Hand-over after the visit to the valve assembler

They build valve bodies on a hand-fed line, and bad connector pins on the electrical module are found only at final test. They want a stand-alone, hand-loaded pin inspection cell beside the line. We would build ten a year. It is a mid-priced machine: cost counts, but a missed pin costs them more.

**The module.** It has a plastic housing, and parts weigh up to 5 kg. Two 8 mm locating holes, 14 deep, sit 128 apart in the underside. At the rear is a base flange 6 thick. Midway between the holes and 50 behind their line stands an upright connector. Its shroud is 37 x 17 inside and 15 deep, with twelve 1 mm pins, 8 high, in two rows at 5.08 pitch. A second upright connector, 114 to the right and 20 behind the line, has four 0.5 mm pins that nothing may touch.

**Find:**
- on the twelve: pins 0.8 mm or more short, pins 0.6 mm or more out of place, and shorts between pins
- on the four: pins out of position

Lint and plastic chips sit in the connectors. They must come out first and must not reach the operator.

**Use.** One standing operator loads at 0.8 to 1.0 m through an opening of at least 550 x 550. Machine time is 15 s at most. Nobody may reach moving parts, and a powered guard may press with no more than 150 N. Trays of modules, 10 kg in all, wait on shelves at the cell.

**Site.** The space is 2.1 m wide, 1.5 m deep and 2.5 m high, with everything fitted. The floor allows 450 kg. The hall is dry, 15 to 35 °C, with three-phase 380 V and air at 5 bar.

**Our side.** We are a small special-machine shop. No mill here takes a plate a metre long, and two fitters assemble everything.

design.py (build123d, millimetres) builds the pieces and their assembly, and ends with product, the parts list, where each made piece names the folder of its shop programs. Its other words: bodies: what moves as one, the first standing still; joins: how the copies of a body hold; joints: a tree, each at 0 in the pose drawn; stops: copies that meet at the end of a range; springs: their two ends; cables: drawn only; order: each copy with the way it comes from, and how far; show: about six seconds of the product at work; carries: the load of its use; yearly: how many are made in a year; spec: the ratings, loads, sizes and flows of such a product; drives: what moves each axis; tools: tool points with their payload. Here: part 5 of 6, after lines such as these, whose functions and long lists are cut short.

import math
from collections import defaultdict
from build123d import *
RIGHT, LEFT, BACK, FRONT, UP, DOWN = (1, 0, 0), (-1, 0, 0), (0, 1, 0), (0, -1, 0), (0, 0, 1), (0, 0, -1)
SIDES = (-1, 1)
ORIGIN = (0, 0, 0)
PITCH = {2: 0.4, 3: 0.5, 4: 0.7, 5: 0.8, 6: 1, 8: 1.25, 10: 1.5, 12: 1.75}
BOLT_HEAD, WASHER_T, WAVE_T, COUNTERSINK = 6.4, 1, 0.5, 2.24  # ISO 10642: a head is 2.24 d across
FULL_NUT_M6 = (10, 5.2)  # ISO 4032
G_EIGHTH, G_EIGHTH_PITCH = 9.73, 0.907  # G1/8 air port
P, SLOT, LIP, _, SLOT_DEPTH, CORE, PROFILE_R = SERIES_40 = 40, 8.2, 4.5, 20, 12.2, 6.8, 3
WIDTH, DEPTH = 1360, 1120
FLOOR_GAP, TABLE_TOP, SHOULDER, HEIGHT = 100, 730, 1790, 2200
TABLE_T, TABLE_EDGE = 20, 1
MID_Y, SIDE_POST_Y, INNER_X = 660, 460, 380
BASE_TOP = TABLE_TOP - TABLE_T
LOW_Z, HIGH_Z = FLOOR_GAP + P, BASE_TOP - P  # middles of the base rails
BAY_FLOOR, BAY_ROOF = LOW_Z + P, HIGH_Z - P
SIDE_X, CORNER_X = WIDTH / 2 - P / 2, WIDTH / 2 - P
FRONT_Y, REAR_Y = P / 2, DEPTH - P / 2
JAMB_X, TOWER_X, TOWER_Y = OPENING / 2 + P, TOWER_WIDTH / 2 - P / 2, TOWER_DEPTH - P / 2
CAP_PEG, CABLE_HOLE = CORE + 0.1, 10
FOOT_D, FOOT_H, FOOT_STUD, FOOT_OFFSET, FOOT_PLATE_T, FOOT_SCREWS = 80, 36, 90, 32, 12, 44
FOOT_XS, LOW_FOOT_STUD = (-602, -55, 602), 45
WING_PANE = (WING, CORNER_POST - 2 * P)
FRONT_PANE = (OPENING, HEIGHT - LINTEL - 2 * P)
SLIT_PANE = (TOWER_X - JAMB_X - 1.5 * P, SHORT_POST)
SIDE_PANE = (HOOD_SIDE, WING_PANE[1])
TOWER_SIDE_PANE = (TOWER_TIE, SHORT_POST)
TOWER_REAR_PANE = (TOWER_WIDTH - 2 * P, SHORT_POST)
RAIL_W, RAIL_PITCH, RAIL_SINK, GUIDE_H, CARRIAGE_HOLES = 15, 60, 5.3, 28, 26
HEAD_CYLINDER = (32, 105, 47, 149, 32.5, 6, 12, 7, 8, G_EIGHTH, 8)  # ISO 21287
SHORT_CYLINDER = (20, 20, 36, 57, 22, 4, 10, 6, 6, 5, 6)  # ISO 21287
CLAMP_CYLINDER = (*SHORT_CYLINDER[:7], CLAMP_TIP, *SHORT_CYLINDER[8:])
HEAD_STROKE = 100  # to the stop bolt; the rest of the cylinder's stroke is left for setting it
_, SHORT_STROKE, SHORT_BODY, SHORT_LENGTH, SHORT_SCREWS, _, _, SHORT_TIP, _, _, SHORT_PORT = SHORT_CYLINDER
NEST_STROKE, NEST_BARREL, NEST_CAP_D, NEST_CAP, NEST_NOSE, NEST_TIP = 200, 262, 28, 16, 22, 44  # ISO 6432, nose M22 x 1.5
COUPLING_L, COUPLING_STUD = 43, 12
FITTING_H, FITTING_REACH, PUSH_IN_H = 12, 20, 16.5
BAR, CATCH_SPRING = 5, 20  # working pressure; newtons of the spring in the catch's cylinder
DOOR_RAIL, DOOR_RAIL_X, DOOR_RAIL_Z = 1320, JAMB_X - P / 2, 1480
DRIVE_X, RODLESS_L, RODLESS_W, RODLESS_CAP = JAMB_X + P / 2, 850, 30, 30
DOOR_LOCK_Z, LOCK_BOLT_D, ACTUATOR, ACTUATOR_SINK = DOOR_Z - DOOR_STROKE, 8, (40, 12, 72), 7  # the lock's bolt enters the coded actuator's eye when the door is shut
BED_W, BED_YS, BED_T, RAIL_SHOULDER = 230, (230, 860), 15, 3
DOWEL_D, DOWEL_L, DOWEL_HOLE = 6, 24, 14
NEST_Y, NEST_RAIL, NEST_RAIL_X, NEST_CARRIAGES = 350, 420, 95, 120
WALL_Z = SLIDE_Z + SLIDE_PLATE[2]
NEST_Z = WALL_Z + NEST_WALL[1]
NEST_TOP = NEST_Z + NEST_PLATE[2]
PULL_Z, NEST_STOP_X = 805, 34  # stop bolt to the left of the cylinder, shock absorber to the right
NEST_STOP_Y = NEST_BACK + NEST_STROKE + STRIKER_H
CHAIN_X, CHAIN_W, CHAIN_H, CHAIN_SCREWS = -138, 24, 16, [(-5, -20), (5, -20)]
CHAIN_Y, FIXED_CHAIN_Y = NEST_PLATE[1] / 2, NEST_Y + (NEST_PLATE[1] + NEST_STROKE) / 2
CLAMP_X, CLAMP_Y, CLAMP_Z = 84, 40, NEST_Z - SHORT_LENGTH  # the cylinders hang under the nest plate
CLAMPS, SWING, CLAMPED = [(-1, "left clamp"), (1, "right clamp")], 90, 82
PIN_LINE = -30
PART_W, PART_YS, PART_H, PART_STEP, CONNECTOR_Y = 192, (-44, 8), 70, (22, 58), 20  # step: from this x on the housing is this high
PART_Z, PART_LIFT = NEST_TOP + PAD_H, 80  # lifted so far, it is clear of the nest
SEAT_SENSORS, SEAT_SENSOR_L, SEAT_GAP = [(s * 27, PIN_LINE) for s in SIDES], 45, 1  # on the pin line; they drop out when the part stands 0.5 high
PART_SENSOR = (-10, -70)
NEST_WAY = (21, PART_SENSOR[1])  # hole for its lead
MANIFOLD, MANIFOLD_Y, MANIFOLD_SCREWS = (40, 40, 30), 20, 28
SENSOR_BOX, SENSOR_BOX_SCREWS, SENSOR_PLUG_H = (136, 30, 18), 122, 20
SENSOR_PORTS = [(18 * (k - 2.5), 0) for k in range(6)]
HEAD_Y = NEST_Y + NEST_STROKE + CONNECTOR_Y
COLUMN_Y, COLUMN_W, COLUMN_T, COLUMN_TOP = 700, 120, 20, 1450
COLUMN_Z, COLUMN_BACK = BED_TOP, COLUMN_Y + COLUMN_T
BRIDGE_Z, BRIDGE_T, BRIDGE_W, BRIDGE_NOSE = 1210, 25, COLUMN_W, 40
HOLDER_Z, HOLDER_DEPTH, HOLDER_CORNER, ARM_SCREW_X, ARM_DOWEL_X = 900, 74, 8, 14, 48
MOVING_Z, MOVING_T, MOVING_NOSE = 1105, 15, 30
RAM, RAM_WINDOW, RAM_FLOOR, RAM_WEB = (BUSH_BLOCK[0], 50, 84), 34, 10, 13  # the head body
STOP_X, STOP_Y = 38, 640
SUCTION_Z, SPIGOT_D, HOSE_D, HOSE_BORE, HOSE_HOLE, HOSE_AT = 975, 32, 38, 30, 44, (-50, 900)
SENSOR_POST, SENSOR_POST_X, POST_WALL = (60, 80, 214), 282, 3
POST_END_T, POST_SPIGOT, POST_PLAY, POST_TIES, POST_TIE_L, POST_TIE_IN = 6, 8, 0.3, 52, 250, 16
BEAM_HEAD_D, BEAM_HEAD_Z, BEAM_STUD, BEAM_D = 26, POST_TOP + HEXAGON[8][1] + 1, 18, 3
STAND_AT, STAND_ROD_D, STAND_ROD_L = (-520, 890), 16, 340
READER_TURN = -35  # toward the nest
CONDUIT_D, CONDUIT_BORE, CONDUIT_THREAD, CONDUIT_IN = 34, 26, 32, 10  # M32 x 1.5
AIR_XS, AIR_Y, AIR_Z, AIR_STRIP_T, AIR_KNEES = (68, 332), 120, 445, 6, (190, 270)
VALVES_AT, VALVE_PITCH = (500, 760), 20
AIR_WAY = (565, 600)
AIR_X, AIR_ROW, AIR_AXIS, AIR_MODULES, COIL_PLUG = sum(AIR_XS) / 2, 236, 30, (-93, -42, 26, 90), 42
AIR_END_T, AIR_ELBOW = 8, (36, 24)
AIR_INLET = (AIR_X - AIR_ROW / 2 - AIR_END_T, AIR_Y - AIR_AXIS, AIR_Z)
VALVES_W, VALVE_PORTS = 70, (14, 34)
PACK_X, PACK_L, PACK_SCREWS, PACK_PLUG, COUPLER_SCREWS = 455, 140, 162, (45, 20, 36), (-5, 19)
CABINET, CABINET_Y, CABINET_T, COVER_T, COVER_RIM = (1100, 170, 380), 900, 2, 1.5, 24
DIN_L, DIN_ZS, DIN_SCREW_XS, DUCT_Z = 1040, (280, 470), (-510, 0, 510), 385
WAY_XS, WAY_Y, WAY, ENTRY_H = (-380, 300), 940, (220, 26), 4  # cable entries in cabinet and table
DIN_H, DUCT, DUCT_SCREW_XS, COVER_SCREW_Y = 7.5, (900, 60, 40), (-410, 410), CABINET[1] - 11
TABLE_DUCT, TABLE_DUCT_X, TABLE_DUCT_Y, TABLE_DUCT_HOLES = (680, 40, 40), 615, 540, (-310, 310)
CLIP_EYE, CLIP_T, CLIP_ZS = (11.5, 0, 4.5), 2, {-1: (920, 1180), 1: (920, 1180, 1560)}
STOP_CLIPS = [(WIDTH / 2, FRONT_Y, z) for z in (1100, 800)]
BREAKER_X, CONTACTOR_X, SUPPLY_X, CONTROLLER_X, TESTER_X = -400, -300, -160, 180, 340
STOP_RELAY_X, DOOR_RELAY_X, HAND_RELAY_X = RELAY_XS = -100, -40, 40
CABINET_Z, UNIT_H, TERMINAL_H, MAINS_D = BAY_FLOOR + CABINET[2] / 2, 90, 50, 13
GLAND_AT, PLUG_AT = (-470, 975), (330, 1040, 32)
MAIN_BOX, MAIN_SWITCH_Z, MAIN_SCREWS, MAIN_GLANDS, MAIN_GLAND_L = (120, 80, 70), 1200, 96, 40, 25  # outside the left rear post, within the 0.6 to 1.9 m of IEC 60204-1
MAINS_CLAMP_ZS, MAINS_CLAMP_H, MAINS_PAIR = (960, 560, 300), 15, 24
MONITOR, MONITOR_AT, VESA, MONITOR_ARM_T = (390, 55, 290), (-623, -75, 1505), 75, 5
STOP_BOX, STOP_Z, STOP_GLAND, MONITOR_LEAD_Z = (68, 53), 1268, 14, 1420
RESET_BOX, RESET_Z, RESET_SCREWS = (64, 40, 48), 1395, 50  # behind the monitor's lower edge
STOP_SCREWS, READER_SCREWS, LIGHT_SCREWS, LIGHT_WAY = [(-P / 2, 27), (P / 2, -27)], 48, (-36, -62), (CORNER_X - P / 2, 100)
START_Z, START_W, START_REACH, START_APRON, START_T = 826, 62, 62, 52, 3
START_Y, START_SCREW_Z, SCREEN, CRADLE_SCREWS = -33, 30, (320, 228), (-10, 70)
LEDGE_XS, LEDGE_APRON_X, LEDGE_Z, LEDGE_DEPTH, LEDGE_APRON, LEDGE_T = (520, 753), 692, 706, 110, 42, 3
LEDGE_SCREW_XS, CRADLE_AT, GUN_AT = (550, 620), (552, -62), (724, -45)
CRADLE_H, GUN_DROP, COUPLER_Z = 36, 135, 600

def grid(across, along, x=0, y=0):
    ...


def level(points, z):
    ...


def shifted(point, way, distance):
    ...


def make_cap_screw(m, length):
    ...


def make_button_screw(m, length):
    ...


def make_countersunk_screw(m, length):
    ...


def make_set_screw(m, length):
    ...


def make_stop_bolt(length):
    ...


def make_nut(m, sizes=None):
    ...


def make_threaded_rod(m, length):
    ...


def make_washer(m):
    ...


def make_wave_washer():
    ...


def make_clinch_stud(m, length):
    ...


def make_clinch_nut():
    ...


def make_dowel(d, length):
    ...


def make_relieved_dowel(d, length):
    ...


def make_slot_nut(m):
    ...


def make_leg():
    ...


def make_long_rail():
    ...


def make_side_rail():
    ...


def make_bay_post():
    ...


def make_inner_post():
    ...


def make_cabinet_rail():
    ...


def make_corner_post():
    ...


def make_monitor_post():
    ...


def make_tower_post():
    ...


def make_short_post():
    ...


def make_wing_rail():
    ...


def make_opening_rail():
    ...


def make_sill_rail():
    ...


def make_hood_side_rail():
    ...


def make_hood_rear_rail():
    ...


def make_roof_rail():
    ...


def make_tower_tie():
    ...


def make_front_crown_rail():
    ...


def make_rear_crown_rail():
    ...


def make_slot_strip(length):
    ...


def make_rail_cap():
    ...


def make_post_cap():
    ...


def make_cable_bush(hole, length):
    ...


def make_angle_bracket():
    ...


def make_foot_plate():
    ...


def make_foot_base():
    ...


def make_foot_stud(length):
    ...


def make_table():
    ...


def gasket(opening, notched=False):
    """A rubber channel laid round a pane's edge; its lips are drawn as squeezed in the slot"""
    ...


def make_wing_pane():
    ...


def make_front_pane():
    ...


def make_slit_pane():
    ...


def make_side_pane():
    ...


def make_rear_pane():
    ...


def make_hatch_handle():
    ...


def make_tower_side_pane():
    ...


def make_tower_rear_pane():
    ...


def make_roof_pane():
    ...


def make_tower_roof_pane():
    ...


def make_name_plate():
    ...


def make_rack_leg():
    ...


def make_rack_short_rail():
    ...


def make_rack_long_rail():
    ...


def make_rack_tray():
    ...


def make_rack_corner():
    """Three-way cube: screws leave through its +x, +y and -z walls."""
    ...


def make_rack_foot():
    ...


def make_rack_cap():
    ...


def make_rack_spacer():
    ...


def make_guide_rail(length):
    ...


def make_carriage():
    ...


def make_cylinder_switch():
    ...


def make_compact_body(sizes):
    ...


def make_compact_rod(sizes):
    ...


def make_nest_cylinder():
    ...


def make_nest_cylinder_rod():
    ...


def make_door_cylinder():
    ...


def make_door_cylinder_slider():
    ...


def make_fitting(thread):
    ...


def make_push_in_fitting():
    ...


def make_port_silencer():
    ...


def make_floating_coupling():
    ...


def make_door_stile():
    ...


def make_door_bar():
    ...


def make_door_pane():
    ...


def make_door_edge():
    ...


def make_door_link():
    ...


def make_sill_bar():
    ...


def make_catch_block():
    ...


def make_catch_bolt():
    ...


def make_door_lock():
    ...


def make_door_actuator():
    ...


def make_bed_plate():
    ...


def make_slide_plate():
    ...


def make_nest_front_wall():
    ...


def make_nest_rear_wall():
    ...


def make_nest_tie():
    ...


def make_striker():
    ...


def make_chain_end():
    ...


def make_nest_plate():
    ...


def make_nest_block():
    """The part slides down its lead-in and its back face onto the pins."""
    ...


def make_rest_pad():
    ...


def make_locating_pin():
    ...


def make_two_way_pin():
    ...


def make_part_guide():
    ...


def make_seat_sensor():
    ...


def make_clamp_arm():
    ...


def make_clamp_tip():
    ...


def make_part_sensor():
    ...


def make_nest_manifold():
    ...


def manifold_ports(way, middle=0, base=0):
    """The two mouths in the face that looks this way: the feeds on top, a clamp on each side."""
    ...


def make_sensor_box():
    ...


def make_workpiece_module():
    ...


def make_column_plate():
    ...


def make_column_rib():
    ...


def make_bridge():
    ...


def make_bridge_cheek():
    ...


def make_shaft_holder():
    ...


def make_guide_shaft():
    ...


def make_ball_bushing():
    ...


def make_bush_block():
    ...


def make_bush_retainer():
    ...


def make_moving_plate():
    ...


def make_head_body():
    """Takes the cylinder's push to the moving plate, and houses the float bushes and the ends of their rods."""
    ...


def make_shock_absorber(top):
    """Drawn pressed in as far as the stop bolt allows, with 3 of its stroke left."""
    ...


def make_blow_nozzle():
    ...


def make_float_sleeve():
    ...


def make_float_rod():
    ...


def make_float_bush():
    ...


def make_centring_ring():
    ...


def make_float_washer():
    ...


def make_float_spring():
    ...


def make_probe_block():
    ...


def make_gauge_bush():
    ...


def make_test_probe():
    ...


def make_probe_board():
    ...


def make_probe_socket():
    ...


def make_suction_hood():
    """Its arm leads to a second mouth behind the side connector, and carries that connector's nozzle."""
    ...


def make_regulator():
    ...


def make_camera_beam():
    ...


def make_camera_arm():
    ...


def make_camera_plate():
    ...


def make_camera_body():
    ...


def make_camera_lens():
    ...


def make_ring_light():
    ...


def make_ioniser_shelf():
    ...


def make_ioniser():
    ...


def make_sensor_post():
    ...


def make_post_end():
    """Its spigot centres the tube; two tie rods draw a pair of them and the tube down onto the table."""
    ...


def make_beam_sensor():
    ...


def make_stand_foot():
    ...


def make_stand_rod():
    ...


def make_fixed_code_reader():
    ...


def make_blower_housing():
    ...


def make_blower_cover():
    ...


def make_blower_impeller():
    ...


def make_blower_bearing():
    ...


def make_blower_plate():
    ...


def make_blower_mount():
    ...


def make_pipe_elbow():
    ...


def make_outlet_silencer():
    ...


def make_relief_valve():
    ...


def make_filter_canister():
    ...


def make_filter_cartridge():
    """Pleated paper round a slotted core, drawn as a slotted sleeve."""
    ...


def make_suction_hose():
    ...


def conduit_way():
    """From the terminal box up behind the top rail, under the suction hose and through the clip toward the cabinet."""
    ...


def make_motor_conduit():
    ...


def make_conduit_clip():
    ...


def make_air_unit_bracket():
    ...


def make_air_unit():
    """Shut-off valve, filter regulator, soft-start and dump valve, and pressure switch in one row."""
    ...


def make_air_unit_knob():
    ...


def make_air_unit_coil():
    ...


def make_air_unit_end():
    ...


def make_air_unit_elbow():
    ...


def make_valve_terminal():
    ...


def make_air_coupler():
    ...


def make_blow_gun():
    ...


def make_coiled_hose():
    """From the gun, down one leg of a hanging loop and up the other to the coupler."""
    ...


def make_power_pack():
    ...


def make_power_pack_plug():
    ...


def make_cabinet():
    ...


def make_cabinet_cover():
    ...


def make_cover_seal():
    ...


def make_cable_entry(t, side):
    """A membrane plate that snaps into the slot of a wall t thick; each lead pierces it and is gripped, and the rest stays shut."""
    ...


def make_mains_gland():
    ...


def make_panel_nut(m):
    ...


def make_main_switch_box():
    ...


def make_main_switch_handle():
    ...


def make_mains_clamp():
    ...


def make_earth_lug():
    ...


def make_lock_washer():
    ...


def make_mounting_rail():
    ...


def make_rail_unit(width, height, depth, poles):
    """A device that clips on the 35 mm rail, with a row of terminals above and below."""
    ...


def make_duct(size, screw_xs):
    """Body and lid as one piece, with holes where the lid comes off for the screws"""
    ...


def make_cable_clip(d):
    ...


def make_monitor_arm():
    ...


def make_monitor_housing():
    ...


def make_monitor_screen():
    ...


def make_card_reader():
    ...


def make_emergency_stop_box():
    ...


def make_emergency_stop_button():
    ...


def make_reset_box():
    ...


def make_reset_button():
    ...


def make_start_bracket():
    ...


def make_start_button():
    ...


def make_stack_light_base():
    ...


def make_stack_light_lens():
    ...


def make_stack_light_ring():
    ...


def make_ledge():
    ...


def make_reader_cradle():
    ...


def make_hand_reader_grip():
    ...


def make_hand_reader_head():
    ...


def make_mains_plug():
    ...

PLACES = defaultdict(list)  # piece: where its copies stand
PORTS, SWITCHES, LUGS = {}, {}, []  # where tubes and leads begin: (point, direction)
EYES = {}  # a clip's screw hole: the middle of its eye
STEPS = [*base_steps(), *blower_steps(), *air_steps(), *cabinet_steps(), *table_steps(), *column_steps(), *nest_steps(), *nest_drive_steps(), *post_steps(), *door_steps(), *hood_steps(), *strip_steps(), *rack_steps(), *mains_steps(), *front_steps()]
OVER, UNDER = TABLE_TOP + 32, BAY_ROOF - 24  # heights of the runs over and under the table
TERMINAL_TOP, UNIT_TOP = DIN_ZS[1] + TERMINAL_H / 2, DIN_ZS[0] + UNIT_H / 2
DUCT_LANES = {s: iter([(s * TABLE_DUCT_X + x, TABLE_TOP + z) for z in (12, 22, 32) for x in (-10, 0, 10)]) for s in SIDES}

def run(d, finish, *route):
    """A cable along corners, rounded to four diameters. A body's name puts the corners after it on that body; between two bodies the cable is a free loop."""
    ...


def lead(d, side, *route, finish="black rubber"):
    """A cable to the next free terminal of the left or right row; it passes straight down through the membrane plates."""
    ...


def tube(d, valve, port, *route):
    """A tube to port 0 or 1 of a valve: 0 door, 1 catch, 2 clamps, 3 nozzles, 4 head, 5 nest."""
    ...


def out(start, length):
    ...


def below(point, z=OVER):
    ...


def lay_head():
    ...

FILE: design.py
def lay_nest():
    mouths = {way: [shifted(port, way, PUSH_IN_H) for port in manifold_ports(way, NEST_Y + MANIFOLD_Y, WALL_Z)] for way in (LEFT, RIGHT, UP)}
    plugs, high = [(x, NEST_Y + PIN_LINE, WALL_Z + SENSOR_BOX[2] + SENSOR_PLUG_H) for x, _ in SENSOR_PORTS], NEST_Z - 14
    for (s, name), plug in zip(CLAMPS, (plugs[0], plugs[-1])):
        (opening, _), closing = PORTS[name]
        near, far = mouths[s, 0, 0]
        run(4, "black plastic", "nest", opening, near)
        run(4, "black plastic", "nest", *out(closing, 14), shifted(far, RIGHT, s * 14), far)
        a, b = out(SWITCHES[name][0], 8)
        run(2.5, "black rubber", "nest", a, b, (b[0], NEST_Y, high), below(plug, high), plug)
    x, y = NEST_WAY[0], NEST_Y + PART_SENSOR[1]
    run(3, "black rubber", "nest", (PART_SENSOR[0] + 17, y, NEST_TOP + 14), (x, y, NEST_TOP + 14), (x, y, high), below(plugs[3], high), plugs[3])
    for plug in (plugs[1], plugs[-2]):
        run(3, "black rubber", "nest", below(plug, PART_Z - SEAT_GAP - SEAT_SENSOR_L), plug)
    low = WALL_Z + SENSOR_BOX[2] / 2
    feeds = [[port, below(port, NEST_Z - 5), (-36, NEST_Y - 2, NEST_Z - 10 - 5 * k), (-CLAMP_X, NEST_Y - 14 - 6 * k, low + 20)] for k, port in enumerate(mouths[UP])]
    feeds.append([(-SENSOR_BOX[0] / 2, NEST_Y + PIN_LINE, low)])
    upper, lower, mouth = NEST_Z - CHAIN_H / 2, TABLE_TOP + CHAIN_H / 2, NEST_Y + CHAIN_Y
    run(CHAIN_H - 4, "black plastic", "nest", (CHAIN_X, mouth - 6, upper), (CHAIN_X, mouth, upper), "frame", (CHAIN_X, FIXED_CHAIN_Y, lower), (CHAIN_X, FIXED_CHAIN_Y - 6, lower))  # the links of the energy chain
    for k, feed in enumerate(feeds):
        x, (_, y, z), side, turn = CHAIN_X + 4 * (k - 1), feed[-1], CHAIN_X - 45 - 5 * k, FIXED_CHAIN_Y - 55 - 5 * k
        on_nest = ("nest", *feed, (x, y, z), (x, y + 30, upper), (x, mouth, upper))
        route = (*on_nest, "frame", (x, FIXED_CHAIN_Y, lower), (x, turn, lower), (side, turn, lower), (side, BED_YS[1] + 5 + 5 * k, lower))
        if k < 2:
            tube(4, 2, k, *route, (320, *route[-1][1:]))
        else:
            lead(4, -1, *route)
    for k, start in enumerate(PORTS["nest"]):
        a, b = out(start, (115, 30)[k])
        tube(6, 5, k, a, b, (110, b[1], b[2]), (190, 860 + 10 * k, OVER + 30))
    for k, start in enumerate(SWITCHES["nest"]):
        a, b = out(start, 13)
        lead(2.5, 1, a, b, (b[0], 870 + 10 * k, b[2]), (120, 880 + 10 * k, OVER))


def ducted(side, start):
    """Down from a point to the table, through the duct on that side and round behind the cable slots."""
    x, z = next(DUCT_LANES[side])
    return below(start, z), (x, 165, z), (x, 915, z), (x - side * 40, 975, z)


def clipped(side):
    x, y = side * (CORNER_X - P / 2 - CLIP_EYE[0]), P + CLIP_EYE[2]
    free = (x, 105, CLIP_ZS[side][0] - 120)
    return (x, y, CLIP_ZS[side][-1] + 50), (x, y, CLIP_ZS[side][0] - 50), free, *ducted(side, free)


def lay_guard():
    for s in SIDES:
        sensor = (s * SENSOR_POST_X, NEST_Y + CONNECTOR_Y + BEAM_HEAD_D / 2, BEAM_HEAD_Z + 14)
        bend = shifted(sensor, BACK, SENSOR_POST[1] / 2 - 8)
        lead(3, s, sensor, bend, below(bend, TABLE_TOP + 3), (s * 340, 620, TABLE_TOP + 3), (s * 340, 860, TABLE_TOP + 12))
    supply = PORTS["door"][0][0]
    pilot = shifted(shifted(supply, FRONT, FITTING_REACH - 3), RIGHT, FITTING_H)
    a, b = out(PORTS["door"][1], 22)
    run(4, "black plastic", a, b, (pilot[0], b[1], pilot[2] + 20), (*pilot[:2], pilot[2] + 20), pilot)  # the closing air also opens the check valve; its tee is left off
    for k, port in enumerate((supply, pilot)):
        b = (port[0], supply[1] + 30, port[2])
        tube(4, 0, k, port, b, below(b, TABLE_TOP + 4), (352 + 6 * k, 400, TABLE_TOP + 4), (352 + 6 * k, 640, TABLE_TOP + 4))
        a, b = out(SWITCHES["door"][k], 20)
        behind = shifted(b, BACK, 60 + 6 * k)
        lead(2.5, 1, a, b, behind, *ducted(1, behind))
    port = PORTS["catch"][0][0]
    tube(4, 1, 0, port, *ducted(-1, port), (-480, 1040, TABLE_TOP + 4), (425, 1040, TABLE_TOP + 4), (425, 900, TABLE_TOP + 4), (385, 820, TABLE_TOP + 4))
    sensor = SWITCHES["catch home"][0][0]
    lead(2.5, -1, sensor, *ducted(-1, sensor))
    a, b = out(SWITCHES["catch back"][0], 14)
    beside = shifted(b, LEFT, 40)
    lead(2.5, -1, a, b, beside, *ducted(-1, beside))
    way = tuple(Vector(LEFT).rotate(Axis.Z, READER_TURN))
    a, b = out((shifted((*STAND_AT, TABLE_TOP + STAND_ROD_L - 30), way, 24), way), 26)
    lead(4, -1, a, b, below(b, TABLE_TOP + 16))
    a, b = out(((-DRIVE_X - 17, P + 20, DOOR_LOCK_Z), LEFT), 60)
    lead(5, -1, a, b, *ducted(-1, b))
    reset = out(((-(WIDTH + RESET_BOX[2]) / 2, 0, RESET_Z), FRONT), 20)
    for y, start in ((95, [(-CORNER_X, 0, STOP_Z)]), (88, [*reset, (-CORNER_X, *reset[1][1:])])):
        lead(4, -1, *start, (-CORNER_X, y, start[0][2]), (-625, y, CLIP_ZS[-1][0]), *ducted(-1, (-625, y)))
    a, b = out(((CORNER_X, -STOP_BOX[1] / 2, STOP_Z - STOP_BOX[0] / 2 - STOP_GLAND), DOWN), 22)
    x, y, z = EYES[STOP_CLIPS[0]]
    lead(6, 1, a, b, (x + 6, *b[1:]), (x, y, b[2]), (x, y, BASE_TOP), (x + 6, 110, HIGH_Z), (x + 6, 110, UNDER + 10), (540, 110, UNDER + 10), (540, 700, UNDER + 10))
    lead(6, -1, (-CORNER_X, MONITOR_AT[1], MONITOR_LEAD_Z), (-CORNER_X, 80, MONITOR_LEAD_Z), *clipped(-1))
    plug = (VALVES_AT[0], VALVES_AT[1] + 80, TABLE_TOP + 66)
    lead(8, 1, plug, shifted(plug, BACK, 50))
    pole = (LIGHT_WAY[0], FRONT_Y + 12.5, SHOULDER + 36)
    lead(6, 1, pole, (*LIGHT_WAY, pole[2]), (*LIGHT_WAY, SHOULDER - 70), *clipped(1))


def lay_bay():
    for s in SIDES:
        x, end = s * JAMB_X, START_Z - 26
        back = [(x - 8, 800, UNDER)] if s > 0 else [(x + 8, 110, UNDER), (x - 80, 170, UNDER), (x - 80, 800, UNDER)]  # on the left, round the suction hose
        lead(5, s, (x, START_Y, end), (x, START_Y, end - 30), (x, -5, end - 80), (x - s * 8, -5, UNDER), *back)
    port, *way = conduit_way()
    lead(9, -1, shifted(port, RIGHT, CONDUIT_IN + 2), *way[:-1], shifted(way[-1], BACK, 30))
    y = AIR_Y - AIR_AXIS
    for x in AIR_MODULES[2:]:
        coil = (AIR_X + x, y, AIR_Z + AIR_AXIS + COIL_PLUG)
        lead(4, 1, coil, below(coil, UNDER))
    cradle = (CRADLE_AT[0] - 60, CRADLE_AT[1] + 20, LEDGE_Z)
    lead(4, 1, cradle, shifted(cradle, DOWN, 20), (cradle[0], -5, HIGH_Z - 20), (cradle[0], -5, UNDER), (cradle[0], 700, UNDER), finish="grey rubber")
    plug, outlet = [(PACK_X + PACK_L / 2, MID_Y + s * PACK_PLUG[1], BAY_FLOOR + PACK_PLUG[2]) for s in SIDES]
    lead(7, 1, shifted(plug, RIGHT, PACK_PLUG[0]), (605, *plug[1:]), (605, 860, plug[2]), (605, 860, UNDER))
    gun = (GUN_AT[0], GUN_AT[1] + 15, LEDGE_Z - 104)
    run(4, "grey rubber", gun, shifted(gun, BACK, 18), (620, -10, UNDER), (620, outlet[1], UNDER), (620, outlet[1], outlet[2] + 120), (560, outlet[1], outlet[2] + 60), (560, *outlet[1:]), outlet)
    x, inlet = WIDTH / 2 + 15, (AIR_INLET[0] - AIR_ELBOW[0], y, AIR_Z + AIR_ELBOW[1])
    run(8, "black plastic", (x, REAR_Y - 15, COUPLER_Z), (x, 560, COUPLER_Z), (inlet[0], 560, COUPLER_Z), below(inlet, COUPLER_Z), inlet)
    valves = (VALVES_AT[0] + VALVES_W / 2, VALVES_AT[1] - 60, TABLE_TOP + 36)
    tee = (AIR_X + AIR_MODULES[3], AIR_Y, AIR_Z)
    run(8, "black plastic", tee, shifted(tee, BACK, 70), (440, 200, AIR_Z + 20), (450, 200, UNDER), (*AIR_WAY, UNDER), (*AIR_WAY, valves[2]), (AIR_WAY[0], *valves[1:]), valves)
    branch = shifted(tee, UP, 14)
    run(6, "black plastic", branch, shifted(branch, BACK, 40), (tee[0], AIR_Y + 40, COUPLER_Z), (x, AIR_Y + 40, COUPLER_Z), (x, FRONT_Y + 15, COUPLER_Z))


def lay_cabinet():
    under_row = DIN_ZS[1] - TERMINAL_H / 2
    wires = [
        (5, "black", BREAKER_X + 10, UNIT_TOP, CONTACTOR_X - 10, UNIT_TOP),
        (5, "black", CONTACTOR_X + 10, UNIT_TOP, WAY_XS[0] + 10, under_row),
        (4, "brown", BREAKER_X - 10, UNIT_TOP, SUPPLY_X - 10, UNIT_TOP),
        (4, "brown", BREAKER_X - 30, UNIT_TOP, WAY_XS[1] + 90, under_row),
        *[(4, "blue", SUPPLY_X + 10, UNIT_TOP, x - 10, UNIT_TOP) for x in (*RELAY_XS, TESTER_X)],
        (4, "blue", SUPPLY_X + 10, UNIT_TOP, CONTROLLER_X - 90, UNIT_TOP),
        (4, "blue", SUPPLY_X - 30, UNIT_TOP, WAY_XS[0] + 70, under_row),
        (4, "blue", SUPPLY_X + 30, UNIT_TOP, WAY_XS[1] - 70, under_row),
        (3, "blue", CONTROLLER_X - 70, UNIT_TOP, STOP_RELAY_X + 10, UNIT_TOP),
        (3, "blue", STOP_RELAY_X - 10, UNIT_TOP, CONTACTOR_X + 10, UNIT_TOP),
        *[(4, "yellow", x + 10, UNIT_TOP, row + 30 + 20 * k, under_row) for k, x in enumerate(RELAY_XS) for row in WAY_XS],
        (6, "blue", TESTER_X + 10, UNIT_TOP, WAY_XS[0] + 90, under_row),
        (5, "grey", TESTER_X - 10, UNIT_TOP, CONTROLLER_X + 90, UNIT_TOP),
        (6, "blue", CONTROLLER_X + 10, UNIT_TOP, WAY_XS[1] - 30, under_row),
        (6, "blue", CONTROLLER_X - 50, UNIT_TOP, WAY_XS[0] + 90, under_row),
    ]
    for k, (d, colour, x0, z0, x1, z1) in enumerate(wires):
        y = CABINET_Y + 16 + 1.6 * k
        run(d, f"{colour} plastic", (x0, y, z0), (x0, y, DUCT_Z + 6 * (k % 3 - 1)), (x1, y, DUCT_Z + 6 * (k % 3 - 1)), (x1, y, z1))
    incoming, cabinet, cover, *outside = LUGS
    a, b = out(cabinet, 12)
    run(3, "green plastic", a, b, (b[0], WAY_Y, DIN_ZS[1]), (WAY_XS[0] - WAY[0] / 2, WAY_Y, DIN_ZS[1]))
    a, b = out(cover, 150)  # long enough to set the cover aside
    run(3, "green plastic", a, b, (b[0], 1020, b[2]), (b[0], 1020, 430), (WAY_XS[0] - 90, WAY_Y + 20, 420), (WAY_XS[0] - 90, WAY_Y + 20, under_row))
    for lug in outside:
        a, b = out(lug, 20)
        lead(3, -1, a, b, below(b, UNDER), finish="green plastic")
    (x, y), z = GLAND_AT, BAY_FLOOR + 50
    run(6, "black plastic", (x, y, z), (x, y, UNIT_TOP + 28), (BREAKER_X - 20, WAY_Y + 15, UNIT_TOP + 28), (BREAKER_X - 20, WAY_Y + 15, UNIT_TOP))
    a, b = out(incoming, 30)
    run(3, "green plastic", (x, y, z), (x, y, b[2]), (b[0], WAY_Y, b[2]), b, a)  # the mains cable's earth core, on a stud of its own
    turns = [(250 + (215 - k) * math.cos(k * math.tau / 12), 740 + (215 - k) * math.sin(k * math.tau / 12), 62 - 1.3 * k) for k in range(-5, 38)]  # spare length, coiled on the floor
    ends = [(-WIDTH / 2 - 10, y, 60), (x, y, 60), (x, y, z)], [(-WIDTH / 2 - 25, 930, 20), (-300, 800, 20), *turns, shifted(PLUG_AT, FRONT, 120), PLUG_AT]
    for s, end in zip(SIDES, ends):  # from the main switch to the cabinet, and to the plug
        a, b = out(((-WIDTH / 2 - MAINS_CLAMP_H, REAR_Y + s * MAIN_GLANDS / 2, MAIN_SWITCH_Z - MAIN_BOX[0] / 2 - MAIN_GLAND_L), DOWN), 30)
        clamped = [(-(WIDTH + MAINS_D) / 2, REAR_Y + s * MAINS_PAIR / 2, height) for height in (MAINS_CLAMP_ZS[0] + 40, MAINS_CLAMP_ZS[-1] - 110 - 20 * s)]
        run(MAINS_D, "black rubber", a, b, *clamped, *end)


for lay in (lay_head, lay_nest, lay_guard, lay_bay, lay_cabinet):
    lay()


def copies(piece, shape):
    return [place * shape for place in PLACES[piece]]


if __name__ == "__main__":
    assembly = Compound(children=[
        *copies("Side rail", make_side_rail()),  # Side rail
        *copies("Bay post", make_bay_post()),  # Bay post
        *copies("Long rail", make_long_rail()),  # Long rail
        *copies("Cabinet rail", make_cabinet_rail()),  # Cabinet rail
        *copies("Leg", make_leg()),  # Leg
        *copies("Inner post", make_inner_post()),  # Inner post
        *copies("Foot plate", make_foot_plate()),  # Foot plate
        *copies("Foot base", make_foot_base()),  # Foot base
        *copies("Foot stud", make_foot_stud(FOOT_STUD)),  # Foot stud
        *copies("Blower bearing", make_blower_bearing()),  # Blower bearing
        *copies("Blower plate", make_blower_plate()),  # Blower plate
        *copies("Low foot base", make_foot_base()),  # Low foot base
        *copies("Low foot stud", make_foot_stud(LOW_FOOT_STUD)),  # Low foot stud
        *copies("Blower mount", make_blower_mount()),  # Blower mount
        *copies("Blower housing", make_blower_housing()),  # Blower housing
        *copies("Blower cover", make_blower_cover()),  # Blower cover
        *copies("Blower impeller", make_blower_impeller()),  # Blower impeller
        *copies("Pipe elbow", make_pipe_elbow()),  # Pipe elbow
        *copies("Outlet silencer", make_outlet_silencer()),  # Outlet silencer
        *copies("Relief valve", make_relief_valve()),  # Relief valve
        *copies("Filter canister", make_filter_canister()),  # Filter canister
        *copies("Filter cartridge", make_filter_cartridge()),  # Filter cartridge
        *copies("Motor conduit", make_motor_conduit()),  # Motor conduit
        *copies("Conduit clip", make_conduit_clip()),  # Conduit clip
        *copies("Air unit bracket", make_air_unit_bracket()),  # Air unit bracket
        *copies("Air unit", make_air_unit()),  # Air unit
        *copies("Air unit knob", make_air_unit_knob()),  # Air unit knob
        *copies("Air unit coil", make_air_unit_coil()),  # Air unit coil
        *copies("Air unit end", make_air_unit_end()),  # Air unit end
        *copies("Air unit elbow", make_air_unit_elbow()),  # Air unit elbow
        *copies("Air coupler", make_air_coupler()),  # Air coupler
        *copies("Power pack", make_power_pack()),  # Power pack
        *copies("Power pack plug", make_power_pack_plug()),  # Power pack plug
        *copies("Cabinet", make_cabinet()),  # Cabinet
        *copies("Clinch stud", make_clinch_stud(4, 10)),  # Clinch stud
        *copies("Earth stud", make_clinch_stud(4, 10)),  # Earth stud
        *copies("Clinch nut", make_clinch_nut()),  # Clinch nut
        *copies("Left cabinet entry", make_cable_entry(CABINET_T, -1)),  # Left cabinet entry
        *copies("Right cabinet entry", make_cable_entry(CABINET_T, 1)),  # Right cabinet entry
        *copies("Mains gland", make_mains_gland()),  # Mains gland
        *copies("Gland nut", make_panel_nut(20)),  # Gland nut
        *copies("Main switch box", make_main_switch_box()),  # Main switch box
        *copies("Main switch handle", make_main_switch_handle()),  # Main switch handle
        *copies("Mains clamp", make_mains_clamp()),  # Mains clamp
        *copies("Panel nut", make_panel_nut(30)),  # Panel nut
        *copies("Lock washer", make_lock_washer()),  # Lock washer
        *copies("Earth lug", make_earth_lug()),  # Earth lug
        *copies("Mounting rail", make_mounting_rail()),  # Mounting rail
        *copies("Wire duct", make_duct(DUCT, DUCT_SCREW_XS)),  # Wire duct
        *copies("Circuit breaker", make_rail_unit(72, UNIT_H, 74, 4)),  # Circuit breaker
        *copies("Contactor", make_rail_unit(45, UNIT_H, 96, 4)),  # Contactor
        *copies("Power supply", make_rail_unit(64, UNIT_H, 110, 4)),  # Power supply
        *copies("Safety relay", make_rail_unit(45, UNIT_H, 110, 8)),  # Safety relay
        *copies("Two hand relay", make_rail_unit(45, UNIT_H, 110, 7)),  # Two hand relay
        *copies("Controller", make_rail_unit(220, UNIT_H, 75, 24)),  # Controller
        *copies("Test module", make_rail_unit(50, UNIT_H, 75, 9)),  # Test module
        *copies("Terminal row", make_rail_unit(WAY[0], TERMINAL_H, 62, 22)),  # Terminal row
        *copies("Cabinet cover", make_cabinet_cover()),  # Cabinet cover
        *copies("Cover seal", make_cover_seal()),  # Cover seal
        *copies("Table", make_table()),  # Table
        *copies("Left table entry", make_cable_entry(TABLE_T, -1)),  # Left table entry
        *copies("Right table entry", make_cable_entry(TABLE_T, 1)),  # Right table entry
        *copies("Hose grommet", make_cable_bush(HOSE_HOLE, TABLE_T)),  # Hose grommet
        *copies("Sensor post", make_sensor_post()),  # Sensor post
        *copies("Post end", make_post_end()),  # Post end
        *copies("Tie rod", make_threaded_rod(6, POST_TIE_L)),  # Tie rod
        *copies("Beam sensor", make_beam_sensor()),  # Beam sensor
        *copies("Valve terminal", make_valve_terminal()),  # Valve terminal
        *copies("Stand foot", make_stand_foot()),  # Stand foot
        *copies("Sill bar", make_sill_bar()),  # Sill bar
        *copies("Stand rod", make_stand_rod()),  # Stand rod
        *copies("Fixed code reader", make_fixed_code_reader()),  # Fixed code reader
        *copies("Table duct", make_duct(TABLE_DUCT, TABLE_DUCT_HOLES)),  # Table duct
        *copies("Chain end", make_chain_end()),  # Chain end
        *copies("Slide plate", make_slide_plate()),  # Slide plate
        *copies("Nest front wall", make_nest_front_wall()),  # Nest front wall
        *copies("Nest rear wall", make_nest_rear_wall()),  # Nest rear wall
        *copies("Nest tie", make_nest_tie()),  # Nest tie
        *copies("Striker", make_striker()),  # Striker
        *copies("Nest manifold", make_nest_manifold()),  # Nest manifold
        *copies("Push-in fitting", make_push_in_fitting()),  # Push-in fitting
        *copies("Sensor box", make_sensor_box()),  # Sensor box
        *copies("Floating coupling", make_floating_coupling()),  # Floating coupling
        *copies("Locating pin", make_locating_pin()),  # Locating pin
        *copies("Two way pin", make_two_way_pin()),  # Two way pin
        *copies("Nest plate", make_nest_plate()),  # Nest plate
        *copies("Nest block", make_nest_block()),  # Nest block
        *copies("Rest pad", make_rest_pad()),  # Rest pad
        *copies("Part guide", make_part_guide()),  # Part guide
        *copies("Seat sensor", make_seat_sensor()),  # Seat sensor
        *copies("Part sensor", make_part_sensor()),  # Part sensor
        *copies("Clamp cylinder", make_compact_body(SHORT_CYLINDER)),  # Clamp cylinder
        *copies("Clamp rod", make_compact_rod(CLAMP_CYLINDER)),  # Clamp rod
        *copies("Clamp arm", make_clamp_arm()),  # Clamp arm
        *copies("Clamp tip", make_clamp_tip()),  # Clamp tip
        *copies("Cylinder switch", make_cylinder_switch()),  # Cylinder switch
        *copies("Nest carriage", make_carriage()),  # Nest carriage
        *copies("Workpiece module", make_workpiece_module()),  # Workpiece module
        *copies("Nest guide rail", make_guide_rail(NEST_RAIL)),  # Nest guide rail
        *copies("Camera plate", make_camera_plate()),  # Camera plate
        *copies("Camera body", make_camera_body()),  # Camera body
        *copies("Camera lens", make_camera_lens()),  # Camera lens
        *copies("Ring light", make_ring_light()),  # Ring light
        *copies("Column plate", make_column_plate()),  # Column plate
        *copies("Suction hood", make_suction_hood()),  # Suction hood
        *copies("Head regulator", make_regulator()),  # Head regulator
        *copies("Nest stop bolt", make_stop_bolt(65)),  # Nest stop bolt
        *copies("Nest absorber", make_shock_absorber(COLUMN_Y - NEST_STOP_Y)),  # Nest absorber
        *copies("Column rib", make_column_rib()),  # Column rib
        *copies("Test probe", make_test_probe()),  # Test probe
        *copies("Probe block", make_probe_block()),  # Probe block
        *copies("Gauge bush", make_gauge_bush()),  # Gauge bush
        *copies("Centring ring", make_centring_ring()),  # Centring ring
        *copies("Float rod", make_float_rod()),  # Float rod

        *copies("Float bush", make_float_bush()),  # Float bush
        *copies("Probe board", make_probe_board()),  # Probe board
        *copies("Probe socket", make_probe_socket()),  # Probe socket
        *copies("Float sleeve", make_float_sleeve()),  # Float sleeve
        *copies("Float spring", make_float_spring()),  # Float spring
        *copies("Bush block", make_bush_block()),  # Bush block
        *copies("Moving plate", make_moving_plate()),  # Moving plate
        *copies("Ball bushing", make_ball_bushing()),  # Ball bushing
        *copies("Bush retainer", make_bush_retainer()),  # Bush retainer
        *copies("Blow nozzle", make_blow_nozzle()),  # Blow nozzle
        *copies("Head body", make_head_body()),  # Head body
        *copies("Coupling stud", make_threaded_rod(8, RAM_WEB + COUPLING_STUD)),  # Coupling stud
        *copies("Float washer", make_float_washer()),  # Float washer
        *copies("Float stop washer", make_washer(4)),  # Float stop washer
        *copies("Bridge", make_bridge()),  # Bridge
        *copies("Head cylinder", make_compact_body(HEAD_CYLINDER)),  # Head cylinder
        *copies("Head cylinder rod", make_compact_rod(HEAD_CYLINDER)),  # Head cylinder rod
        *copies("Bridge cheek", make_bridge_cheek()),  # Bridge cheek
        *copies("Pilot check valve", make_fitting(G_EIGHTH)),  # Pilot check valve
        *copies("Flow control G", make_fitting(G_EIGHTH)),  # Flow control G
        *copies("Guide shaft", make_guide_shaft()),  # Guide shaft
        *copies("Shaft holder", make_shaft_holder()),  # Shaft holder
        *copies("Shock absorber", make_shock_absorber(MOVING_Z - HEAD_STROKE - HOLDER_Z - BRIDGE_T)),  # Shock absorber
        *copies("Head stop bolt", make_stop_bolt(90)),  # Head stop bolt
        *copies("Bed plate", make_bed_plate()),  # Bed plate
        *copies("Camera beam", make_camera_beam()),  # Camera beam
        *copies("Camera arm", make_camera_arm()),  # Camera arm
        *copies("Ioniser shelf", make_ioniser_shelf()),  # Ioniser shelf
        *copies("Ioniser", make_ioniser()),  # Ioniser
        *copies("Nest cylinder rod", make_nest_cylinder_rod()),  # Nest cylinder rod
        *copies("Cylinder nut", make_nut(NEST_NOSE)),  # Cylinder nut
        *copies("Nest cylinder", make_nest_cylinder()),  # Nest cylinder
        *copies("Suction hose", make_suction_hose()),  # Suction hose
        *copies("Monitor post", make_monitor_post()),  # Monitor post
        *copies("Corner post", make_corner_post()),  # Corner post
        *copies("Tower post", make_tower_post()),  # Tower post
        *copies("Angle bracket", make_angle_bracket()),  # Angle bracket
        *copies("Cable clip", make_cable_clip(6)),  # Cable clip
        *copies("Tube clip", make_cable_clip(4)),  # Tube clip
        *copies("Door bar", make_door_bar()),  # Door bar
        *copies("Door edge", make_door_edge()),  # Door edge
        *copies("Door stile", make_door_stile()),  # Door stile
        *copies("Door pane", make_door_pane()),  # Door pane
        *copies("Wave washer", make_wave_washer()),  # Wave washer
        *copies("Door carriage", make_carriage()),  # Door carriage
        *copies("Door link", make_door_link()),  # Door link
        *copies("Catch bolt", make_catch_bolt()),  # Catch bolt
        *copies("Catch block", make_catch_block()),  # Catch block
        *copies("Catch cylinder", make_compact_body(SHORT_CYLINDER)),  # Catch cylinder
        *copies("Catch rod", make_compact_rod(SHORT_CYLINDER)),  # Catch rod
        *copies("Door guide rail", make_guide_rail(DOOR_RAIL)),  # Door guide rail
        *copies("Door cylinder", make_door_cylinder()),  # Door cylinder
        *copies("Door cylinder slider", make_door_cylinder_slider()),  # Door cylinder slider
        *copies("Door lock", make_door_lock()),  # Door lock
        *copies("Door actuator", make_door_actuator()),  # Door actuator
        *copies("Door check valve", make_fitting(5)),  # Door check valve
        *copies("Door regulator", make_fitting(5)),  # Door regulator
        *copies("Port silencer", make_port_silencer()),  # Port silencer
        *copies("Roof rail", make_roof_rail()),  # Roof rail
        *copies("Wing rail", make_wing_rail()),  # Wing rail
        *copies("Tower tie", make_tower_tie()),  # Tower tie
        *copies("Short post", make_short_post()),  # Short post
        *copies("Hood side rail", make_hood_side_rail()),  # Hood side rail
        *copies("Front crown rail", make_front_crown_rail()),  # Front crown rail
        *copies("Rear crown rail", make_rear_crown_rail()),  # Rear crown rail
        *copies("Hood rear rail", make_hood_rear_rail()),  # Hood rear rail
        *copies("Opening rail", make_opening_rail()),  # Opening rail
        *copies("Sill rail", make_sill_rail()),  # Sill rail
        *copies("Wing pane", make_wing_pane()),  # Wing pane
        *copies("Wing gasket", gasket(WING_PANE)),  # Wing gasket
        *copies("Side pane", make_side_pane()),  # Side pane
        *copies("Side gasket", gasket(SIDE_PANE)),  # Side gasket
        *copies("Front pane", make_front_pane()),  # Front pane
        *copies("Front gasket", gasket(FRONT_PANE)),  # Front gasket
        *copies("Slit pane", make_slit_pane()),  # Slit pane
        *copies("Slit gasket", gasket(SLIT_PANE)),  # Slit gasket
        *copies("Tower side pane", make_tower_side_pane()),  # Tower side pane
        *copies("Tower side gasket", gasket(TOWER_SIDE_PANE, notched=True)),  # Tower side gasket
        *copies("Tower rear pane", make_tower_rear_pane()),  # Tower rear pane
        *copies("Tower rear gasket", gasket(TOWER_REAR_PANE)),  # Tower rear gasket
        *copies("Post cap", make_post_cap()),  # Post cap
        *copies("Rail cap", make_rail_cap()),  # Rail cap
        *copies("Roof pane", make_roof_pane()),  # Roof pane
        *copies("Tower roof pane", make_tower_roof_pane()),  # Tower roof pane
        *copies("Rear pane", make_rear_pane()),  # Rear pane
        *copies("Hatch handle", make_hatch_handle()),  # Hatch handle
        *copies("Roof grommet", make_cable_bush(CABLE_HOLE, 8)),  # Roof grommet
        *copies("Post grommet", make_cable_bush(CABLE_HOLE, P)),  # Post grommet
        *copies("Rack tray", make_rack_tray()),  # Rack tray
        *copies("Rack short rail", make_rack_short_rail()),  # Rack short rail
        *copies("Rack long rail", make_rack_long_rail()),  # Rack long rail
        *copies("Rack corner", make_rack_corner()),  # Rack corner
        *copies("Rack leg", make_rack_leg()),  # Rack leg
        *copies("Rack foot", make_rack_foot()),  # Rack foot
        *copies("Rack cap", make_rack_cap()),  # Rack cap
        *copies("Rack spacer", make_rack_spacer()),  # Rack spacer
        *copies("Monitor housing", make_monitor_housing()),  # Monitor housing
        *copies("Monitor screen", make_monitor_screen()),  # Monitor screen
        *copies("Monitor arm", make_monitor_arm()),  # Monitor arm
        *copies("Stack light base", make_stack_light_base()),  # Stack light base
        *copies("Stack light ring", make_stack_light_ring()),  # Stack light ring
        *copies("Green lens", make_stack_light_lens()),  # Green lens
        *copies("Yellow lens", make_stack_light_lens()),  # Yellow lens
        *copies("Red lens", make_stack_light_lens()),  # Red lens
        *copies("Hand reader grip", make_hand_reader_grip()),  # Hand reader grip
        *copies("Hand reader head", make_hand_reader_head()),  # Hand reader head
        *copies("Card reader", make_card_reader()),  # Card reader
        *copies("Emergency stop box", make_emergency_stop_box()),  # Emergency stop box
        *copies("Emergency stop button", make_emergency_stop_button()),  # Emergency stop button
        *copies("Reset box", make_reset_box()),  # Reset box
        *copies("Reset button", make_reset_button()),  # Reset button
        *copies("Start bracket", make_start_bracket()),  # Start bracket
        *copies("Ledge", make_ledge()),  # Ledge
        *copies("Start button", make_start_button()),  # Start button
        *copies("Name plate", make_name_plate()),  # Name plate
        *copies("Reader cradle", make_reader_cradle()),  # Reader cradle
        *copies("Blow gun", make_blow_gun()),  # Blow gun
        *copies("Coiled hose", make_coiled_hose()),  # Coiled hose
        *copies("Mains plug", make_mains_plug()),  # Mains plug
        *copies("Button screw M4x6", make_button_screw(4, 6)),  # Button screw M4x6
        *copies("Button screw M4x12", make_button_screw(4, 12)),  # Button screw M4x12
        *copies("Button screw M6x16", make_button_screw(6, 16)),  # Button screw M6x16
        *copies("Button screw M6x20", make_button_screw(6, 20)),  # Button screw M6x20
        *copies("Button screw M8x25", make_button_screw(8, 25)),  # Button screw M8x25
        *copies("Cap screw M3x10", make_cap_screw(3, 10)),  # Cap screw M3x10
        *copies("Cap screw M4x12", make_cap_screw(4, 12)),  # Cap screw M4x12
        *copies("Cap screw M4x16", make_cap_screw(4, 16)),  # Cap screw M4x16
        *copies("Cap screw M4x20", make_cap_screw(4, 20)),  # Cap screw M4x20
        *copies("Cap screw M4x25", make_cap_screw(4, 25)),  # Cap screw M4x25
        *copies("Cap screw M4x40", make_cap_screw(4, 40)),  # Cap screw M4x40
        *copies("Cap screw M4x60", make_cap_screw(4, 60)),  # Cap screw M4x60
        *copies("Cap screw M5x8", make_cap_screw(5, 8)),  # Cap screw M5x8
        *copies("Cap screw M5x10", make_cap_screw(5, 10)),  # Cap screw M5x10
        *copies("Cap screw M5x12", make_cap_screw(5, 12)),  # Cap screw M5x12
        *copies("Cap screw M5x16", make_cap_screw(5, 16)),  # Cap screw M5x16
        *copies("Cap screw M5x20", make_cap_screw(5, 20)),  # Cap screw M5x20
        *copies("Cap screw M5x25", make_cap_screw(5, 25)),  # Cap screw M5x25
        *copies("Cap screw M5x35", make_cap_screw(5, 35)),  # Cap screw M5x35
        *copies("Cap screw M5x45", make_cap_screw(5, 45)),  # Cap screw M5x45
        *copies("Cap screw M6x12", make_cap_screw(6, 12)),  # Cap screw M6x12
        *copies("Cap screw M6x14", make_cap_screw(6, 14)),  # Cap screw M6x14
        *copies("Cap screw M6x16", make_cap_screw(6, 16)),  # Cap screw M6x16
        *copies("Cap screw M6x20", make_cap_screw(6, 20)),  # Cap screw M6x20
        *copies("Cap screw M6x25", make_cap_screw(6, 25)),  # Cap screw M6x25
        *copies("Cap screw M6x30", make_cap_screw(6, 30)),  # Cap screw M6x30
        *copies("Cap screw M6x45", make_cap_screw(6, 45)),  # Cap screw M6x45
        *copies("Cap screw M6x50", make_cap_screw(6, 50)),  # Cap screw M6x50
        *copies("Cap screw M6x55", make_cap_screw(6, 55)),  # Cap screw M6x55
        *copies("Cap screw M8x12", make_cap_screw(8, 12)),  # Cap screw M8x12
        *copies("Cap screw M8x16", make_cap_screw(8, 16)),  # Cap screw M8x16
        *copies("Cap screw M8x20", make_cap_screw(8, 20)),  # Cap screw M8x20
        *copies("Cap screw M8x22", make_cap_screw(8, 22)),  # Cap screw M8x22
        *copies("Cap screw M8x25", make_cap_screw(8, 25)),  # Cap screw M8x25
        *copies("Cap screw M8x30", make_cap_screw(8, 30)),  # Cap screw M8x30
        *copies("Cap screw M8x35", make_cap_screw(8, 35)),  # Cap screw M8x35
        *copies("Cap screw M8x40", make_cap_screw(8, 40)),  # Cap screw M8x40
        *copies("Cap screw M8x45", make_cap_screw(8, 45)),  # Cap screw M8x45
        *copies("Countersunk screw M8x30", make_countersunk_screw(8, 30)),  # Countersunk screw M8x30
        *copies("Dowel 6x24", make_dowel(DOWEL_D, DOWEL_L)),  # Dowel 6x24
        *copies("Earth screw M4x12", make_cap_screw(4, 12)),  # Earth screw M4x12
        *copies("Flow control M5", make_fitting(5)),  # Flow control M5
        *copies("Lock nut M6", make_nut(6)),  # Lock nut M6
        *copies("Lock nut M8", make_nut(8)),  # Lock nut M8
        *copies("Lock nut M10", make_nut(10)),  # Lock nut M10
        *copies("Lock nut M12", make_nut(12)),  # Lock nut M12
        *copies("Nut M4", make_nut(4)),  # Nut M4
        *copies("Nut M6", make_nut(6, FULL_NUT_M6)),  # Nut M6
        *copies("Relieved dowel 6x24", make_relieved_dowel(DOWEL_D, DOWEL_L)),  # Relieved dowel 6x24
        *copies("Set screw M2x5", make_set_screw(2, 5)),  # Set screw M2x5
        *copies("Slot nut M4", make_slot_nut(4)),  # Slot nut M4
        *copies("Slot nut M5", make_slot_nut(5)),  # Slot nut M5
        *copies("Slot nut M6", make_slot_nut(6)),  # Slot nut M6
        *copies("Slot nut M8", make_slot_nut(8)),  # Slot nut M8
        *copies("Slot strip 113", make_slot_strip(113)),  # Slot strip 113
        *copies("Slot strip 200", make_slot_strip(200)),  # Slot strip 200
        *copies("Slot strip 370", make_slot_strip(370)),  # Slot strip 370
        *copies("Slot strip 450", make_slot_strip(450)),  # Slot strip 450
        *copies("Slot strip 482", make_slot_strip(482)),  # Slot strip 482
        *copies("Slot strip 498", make_slot_strip(498)),  # Slot strip 498
        *copies("Slot strip 610", make_slot_strip(610)),  # Slot strip 610
        *copies("Slot strip 620", make_slot_strip(620)),  # Slot strip 620
        *copies("Slot strip 640", make_slot_strip(640)),  # Slot strip 640
        *copies("Slot strip 940", make_slot_strip(940)),  # Slot strip 940
        *copies("Slot strip 1060", make_slot_strip(1060)),  # Slot strip 1060
        *copies("Slot strip 1160", make_slot_strip(1160)),  # Slot strip 1160
        *copies("Slot strip 1280", make_slot_strip(1280)),  # Slot strip 1280
        *copies("Slot strip 1291", make_slot_strip(1291)),  # Slot strip 1291
        *copies("Washer M4", make_washer(4)),  # Washer M4
        *copies("Washer M6", make_washer(6)),  # Washer M6
        *copies("Washer M8", make_washer(8)),  # Washer M8
    ])


def made(material, finish, *names, **more):
    return {name: {"folder": name.lower().replace(" ", "_"), "material": material, "finish": finish, **more} for name in names}


def bought(name, material, finish, grams, *threads, **more):
    return {"bought": name, "material": material, "finish": finish, "grams": grams, "threads": sum(threads, []), **more}


def tapped(d, depth, way, mouths, pitch=None, male=False):
    return [{"male": male, "d": d, "pitch": pitch or PITCH[d], "from": mouth, "to": shifted(mouth, way, depth)} for mouth in mouths]


def stud(d, length, way, root=ORIGIN, pitch=None):
    return tapped(d, length, way, [root], pitch, True)


def sizes_of(kind):
    return [name.split()[-1] for name in PLACES if name.startswith(kind)]


def slide(name, on, moves, point, axis, low, high, **more):
    return {"name": name, "type": "slide", "on": on, "moves": moves, "at": point, "axis": axis, "range": [low, high], **more}


def air_drive(joint, body, rod, speed, bore, rod_d=0, lever=1, spring=0):
    per_bar = math.pi / 4 * (bore**2 - rod_d**2) / 10 * lever
    return {"joint": joint, "by": [body, rod], "rated": round(per_bar * BAR - spring, 1), "peak": round(per_bar * (BAR + 1) - spring, 1), "speed": speed}


SILVER, BLACK, WHITE, GREY = "anodised aluminium", "black plastic", "white plastic", "#4a4d50 plastic"
AMBER, DARK_AMBER, SMOKED = "#5e2006 clear plastic", "#4e200c plastic", "#140608 plastic"
BLOWER = "side channel blower 0.7 kW, three-phase motor 380 V 1.8 A, 2850 rpm, G1 1/4"
HEAD_AIR = "compact air cylinder, bore 32, stroke 105, magnetic piston"
SHORT_AIR = {"Catch": "compact air cylinder, bore 20, stroke 20, single acting, extended by its spring, magnetic piston", "Clamp": "swing clamp air cylinder, bore 20, 90 degrees left or right in 10 mm, then 10 mm straight, long rod"}
NEST_AIR = "round air cylinder, bore 20, stroke 200, cushioned ends, with switch rail"
DOOR_AIR = "rodless air cylinder, bore 20, stroke 650, cushioned ends"
AIR_UNIT = "air service unit G1/4: lockable shut-off, filter regulator, soft-start and dump valve 24 V 2 W, pressure switch"
STACK_LIGHT = "stack light 70 mm, red, yellow and green, LED 24 V 5 W"
FILTER = "inlet filter G1 1/4 with clipped lid and paper cartridge"
MAIN_SWITCH = "lockable main switch in its box, four poles, 400 V 16 A, with two M20 glands"
STOP_STATION = "emergency stop in its box, 40 mm mushroom, two NC contacts"
RESET_STATION = "reset push button 24 V in its box, 22 mm, one NO contact"
POWER_PACK = "power pack for the ionising gun, 230 V 20 W"
PANEL_PC = "15 inch touch panel computer 24 V 40 W, VESA 75"
FOOT, LOW_FOOT = (f"swivel levelling foot M12 x {length}, base 80" for length in (FOOT_STUD, LOW_FOOT_STUD))
HAND_READER, WORKPIECE = "cordless hand code reader", "customer's electrical module with a twelve-pin and a four-pin connector"
NEST_GUIDE, DOOR_GUIDE = (f"profile rail size 15, {length} long, with two carriages" for length in (NEST_RAIL, DOOR_RAIL))
CARRIAGE_THREADS = tapped(4, 5.5, DOWN, level(grid(CARRIAGE_HOLES, CARRIAGE_HOLES), GUIDE_H))
SHORT_PORTS = tapped(5, 5, BACK, [(0, -SHORT_BODY / 2, z) for z in (SHORT_PORT, SHORT_LENGTH - SHORT_PORT)])
GASKETS = {"Wing": WING_PANE, "Front": FRONT_PANE, "Slit": SLIT_PANE, "Side": SIDE_PANE, "Tower side": TOWER_SIDE_PANE, "Tower rear": TOWER_REAR_PANE}

product = {
    "name": "Pin inspection station",
    "yearly": 10,
    "pieces": {
        **made("aluminium 6063-T6", SILVER, "Leg", "Long rail", "Side rail", "Bay post", "Inner post", "Cabinet rail", "Sill rail", "Corner post", "Monitor post", "Tower post", "Short post", "Wing rail", "Opening rail"),
        **made("aluminium 6063-T6", SILVER, "Hood side rail", "Hood rear rail", "Roof rail", "Tower tie", "Front crown rail", "Rear crown rail", "Camera beam", "Camera arm", "Sensor post", "Rack leg", "Rack short rail", "Rack long rail"),
        **made("aluminium 6061-T6", SILVER, "Table", "Door stile", "Door bar", "Catch block", "Slide plate", "Nest front wall", "Nest rear wall", "Nest plate", "Clamp arm", "Bed plate", "Column rib"),
        **made("aluminium 6061-T6", SILVER, "Bridge", "Bridge cheek", "Bush block", "Bush retainer", "Moving plate", "Head body", "Camera plate", "Blower plate", "Nest tie", "Nest block", "Nest manifold", "Post end"),
        **made("aluminium 6061-T6", "dark grey anodised aluminium", "Column plate", threads=tapped(10, COLUMN_T, BACK, [(-NEST_STOP_X, 0, PULL_Z - COLUMN_Z)])),
        **made("aluminium 6061-T6", SILVER, "Shaft holder", threads=tapped(10, BRIDGE_T, UP, [(-STOP_X, STOP_Y - HEAD_Y, 0)])),
        **made("aluminium 5052-H32", SILVER, "Ioniser shelf", "Start bracket"),
        **made("mild steel S235", "zinc steel", "Foot plate", "Door link"),
        **made("mild steel S235", "white paint", "Air unit bracket"),
        **made("mild steel S235", "black paint", "Monitor arm"),
        **made("steel DC01", "#9a9e9a paint", "Cabinet", "Cabinet cover"),
        **made("stainless steel 304", "stainless steel", "Ledge", "Float spring"),
        **made("aluminium 6061-T6", "black anodised aluminium", "Stand rod"),
        **made("stainless steel 303", "stainless steel", "Float sleeve", "Catch bolt", "Part guide"),
        **made("hardened shaft steel", "chrome", "Guide shaft", "Float rod"),
        **made("tool steel O1", "ground steel", "Rest pad", "Locating pin", "Two way pin"),
        **made("acrylic", SMOKED, "Wing pane", "Front pane", "Slit pane", "Tower side pane", "Tower rear pane", "Tower roof pane"),
        **made("acrylic", AMBER, "Side pane", "Roof pane", "Door pane"),
        **made("acrylic", DARK_AMBER, "Rear pane"),
        **made("acrylic", "#2b2f9e plastic", "Name plate"),
        **made("ABS", "#a4a8b4 plastic", "Rack tray"),
        **made("acetal (POM)", GREY, "Sill bar"),
        **made("acetal (POM)", WHITE, "Probe block"),
        **made("PA12", BLACK, "Suction hood"),
        **made("FR4", "green plastic", "Probe board"),
        **{f"Cap screw {size}": {"bought": f"ISO4762 {size}", "finish": "zinc steel"} for size in sizes_of("Cap screw")},
        **{f"Button screw {size}": {"bought": f"ISO7380 {size}", "finish": "zinc steel"} for size in sizes_of("Button screw")},
        **{f"Countersunk screw {size}": {"bought": f"ISO10642 {size}", "finish": "zinc steel"} for size in sizes_of("Countersunk screw")},
        **{f"Lock nut {size}": {"bought": f"ISO4035 {size}"} for size in sizes_of("Lock nut")},
        "Dowel 6x24": {"bought": "ISO2338 6x24"},
        "Relieved dowel 6x24": bought("ground locating pin 6x24 with a collar and a diamond head", "bearing steel", "ground steel", 5),
        **{f"Slot nut M{m}": bought(f"T-slot nut for profile, slot 8, M{m}, drop-in with ball, steel", "mild steel", "zinc steel", 14, tapped(m, 7.6, DOWN, [(0, 0, 1.2)])) for m in (4, 5, 6, 8)},
        **{f"Slot strip {size}": bought(f"cover strip for slot 8, {size} long", "PVC", BLACK, round(0.024 * int(size)), flexible=True) for size in sizes_of("Slot strip")},
        **{f"{name} gasket": bought(f"glazing channel for slot 8 and 5 mm panes, {2 * sum(opening) + 100:.0f} long", "rubber EPDM", "black rubber", round(0.12 * sum(opening))) for name, opening in GASKETS.items()},
        "Set screw M2x5": {"bought": "ISO4026 M2x5"},
        "Head stop bolt": {"bought": "ISO4017 M10x90"},
        "Nest stop bolt": {"bought": "ISO4017 M10x65"},
        **{f"Washer M{m}": bought(f"wide washer {m + 0.3} x {3 * m} x {WASHER_T}", "mild steel", "zinc steel", m**2 / 20) for m in (4, 6, 8)},
        "Wave washer": {"bought": "DIN137 M4"},
        "Lock washer": bought("toothed contact washer M4, 14 across", "spring steel", "zinc steel", 0.2),
        "Earth lug": bought("crimp ring lug M4 for the earth wire", "copper", "nickel", 1),
        "Earth screw M4x12": {"bought": "ISO4762 M4x12", "finish": "zinc steel"},
        "Earth stud": {"bought": "STUD M4x10"},
        "Clinch stud": {"bought": "STUD M4x10"},
        "Clinch nut": {"bought": "CLINCH M4"},
        "Nut M4": {"bought": "ISO4032 M4"},
        "Nut M6": {"bought": "ISO4032 M6"},
        "Tie rod": {"bought": f"ROD M6x{POST_TIE_L}"},
        "Coupling stud": {"bought": f"ROD M8x{RAM_WEB + COUPLING_STUD}"},
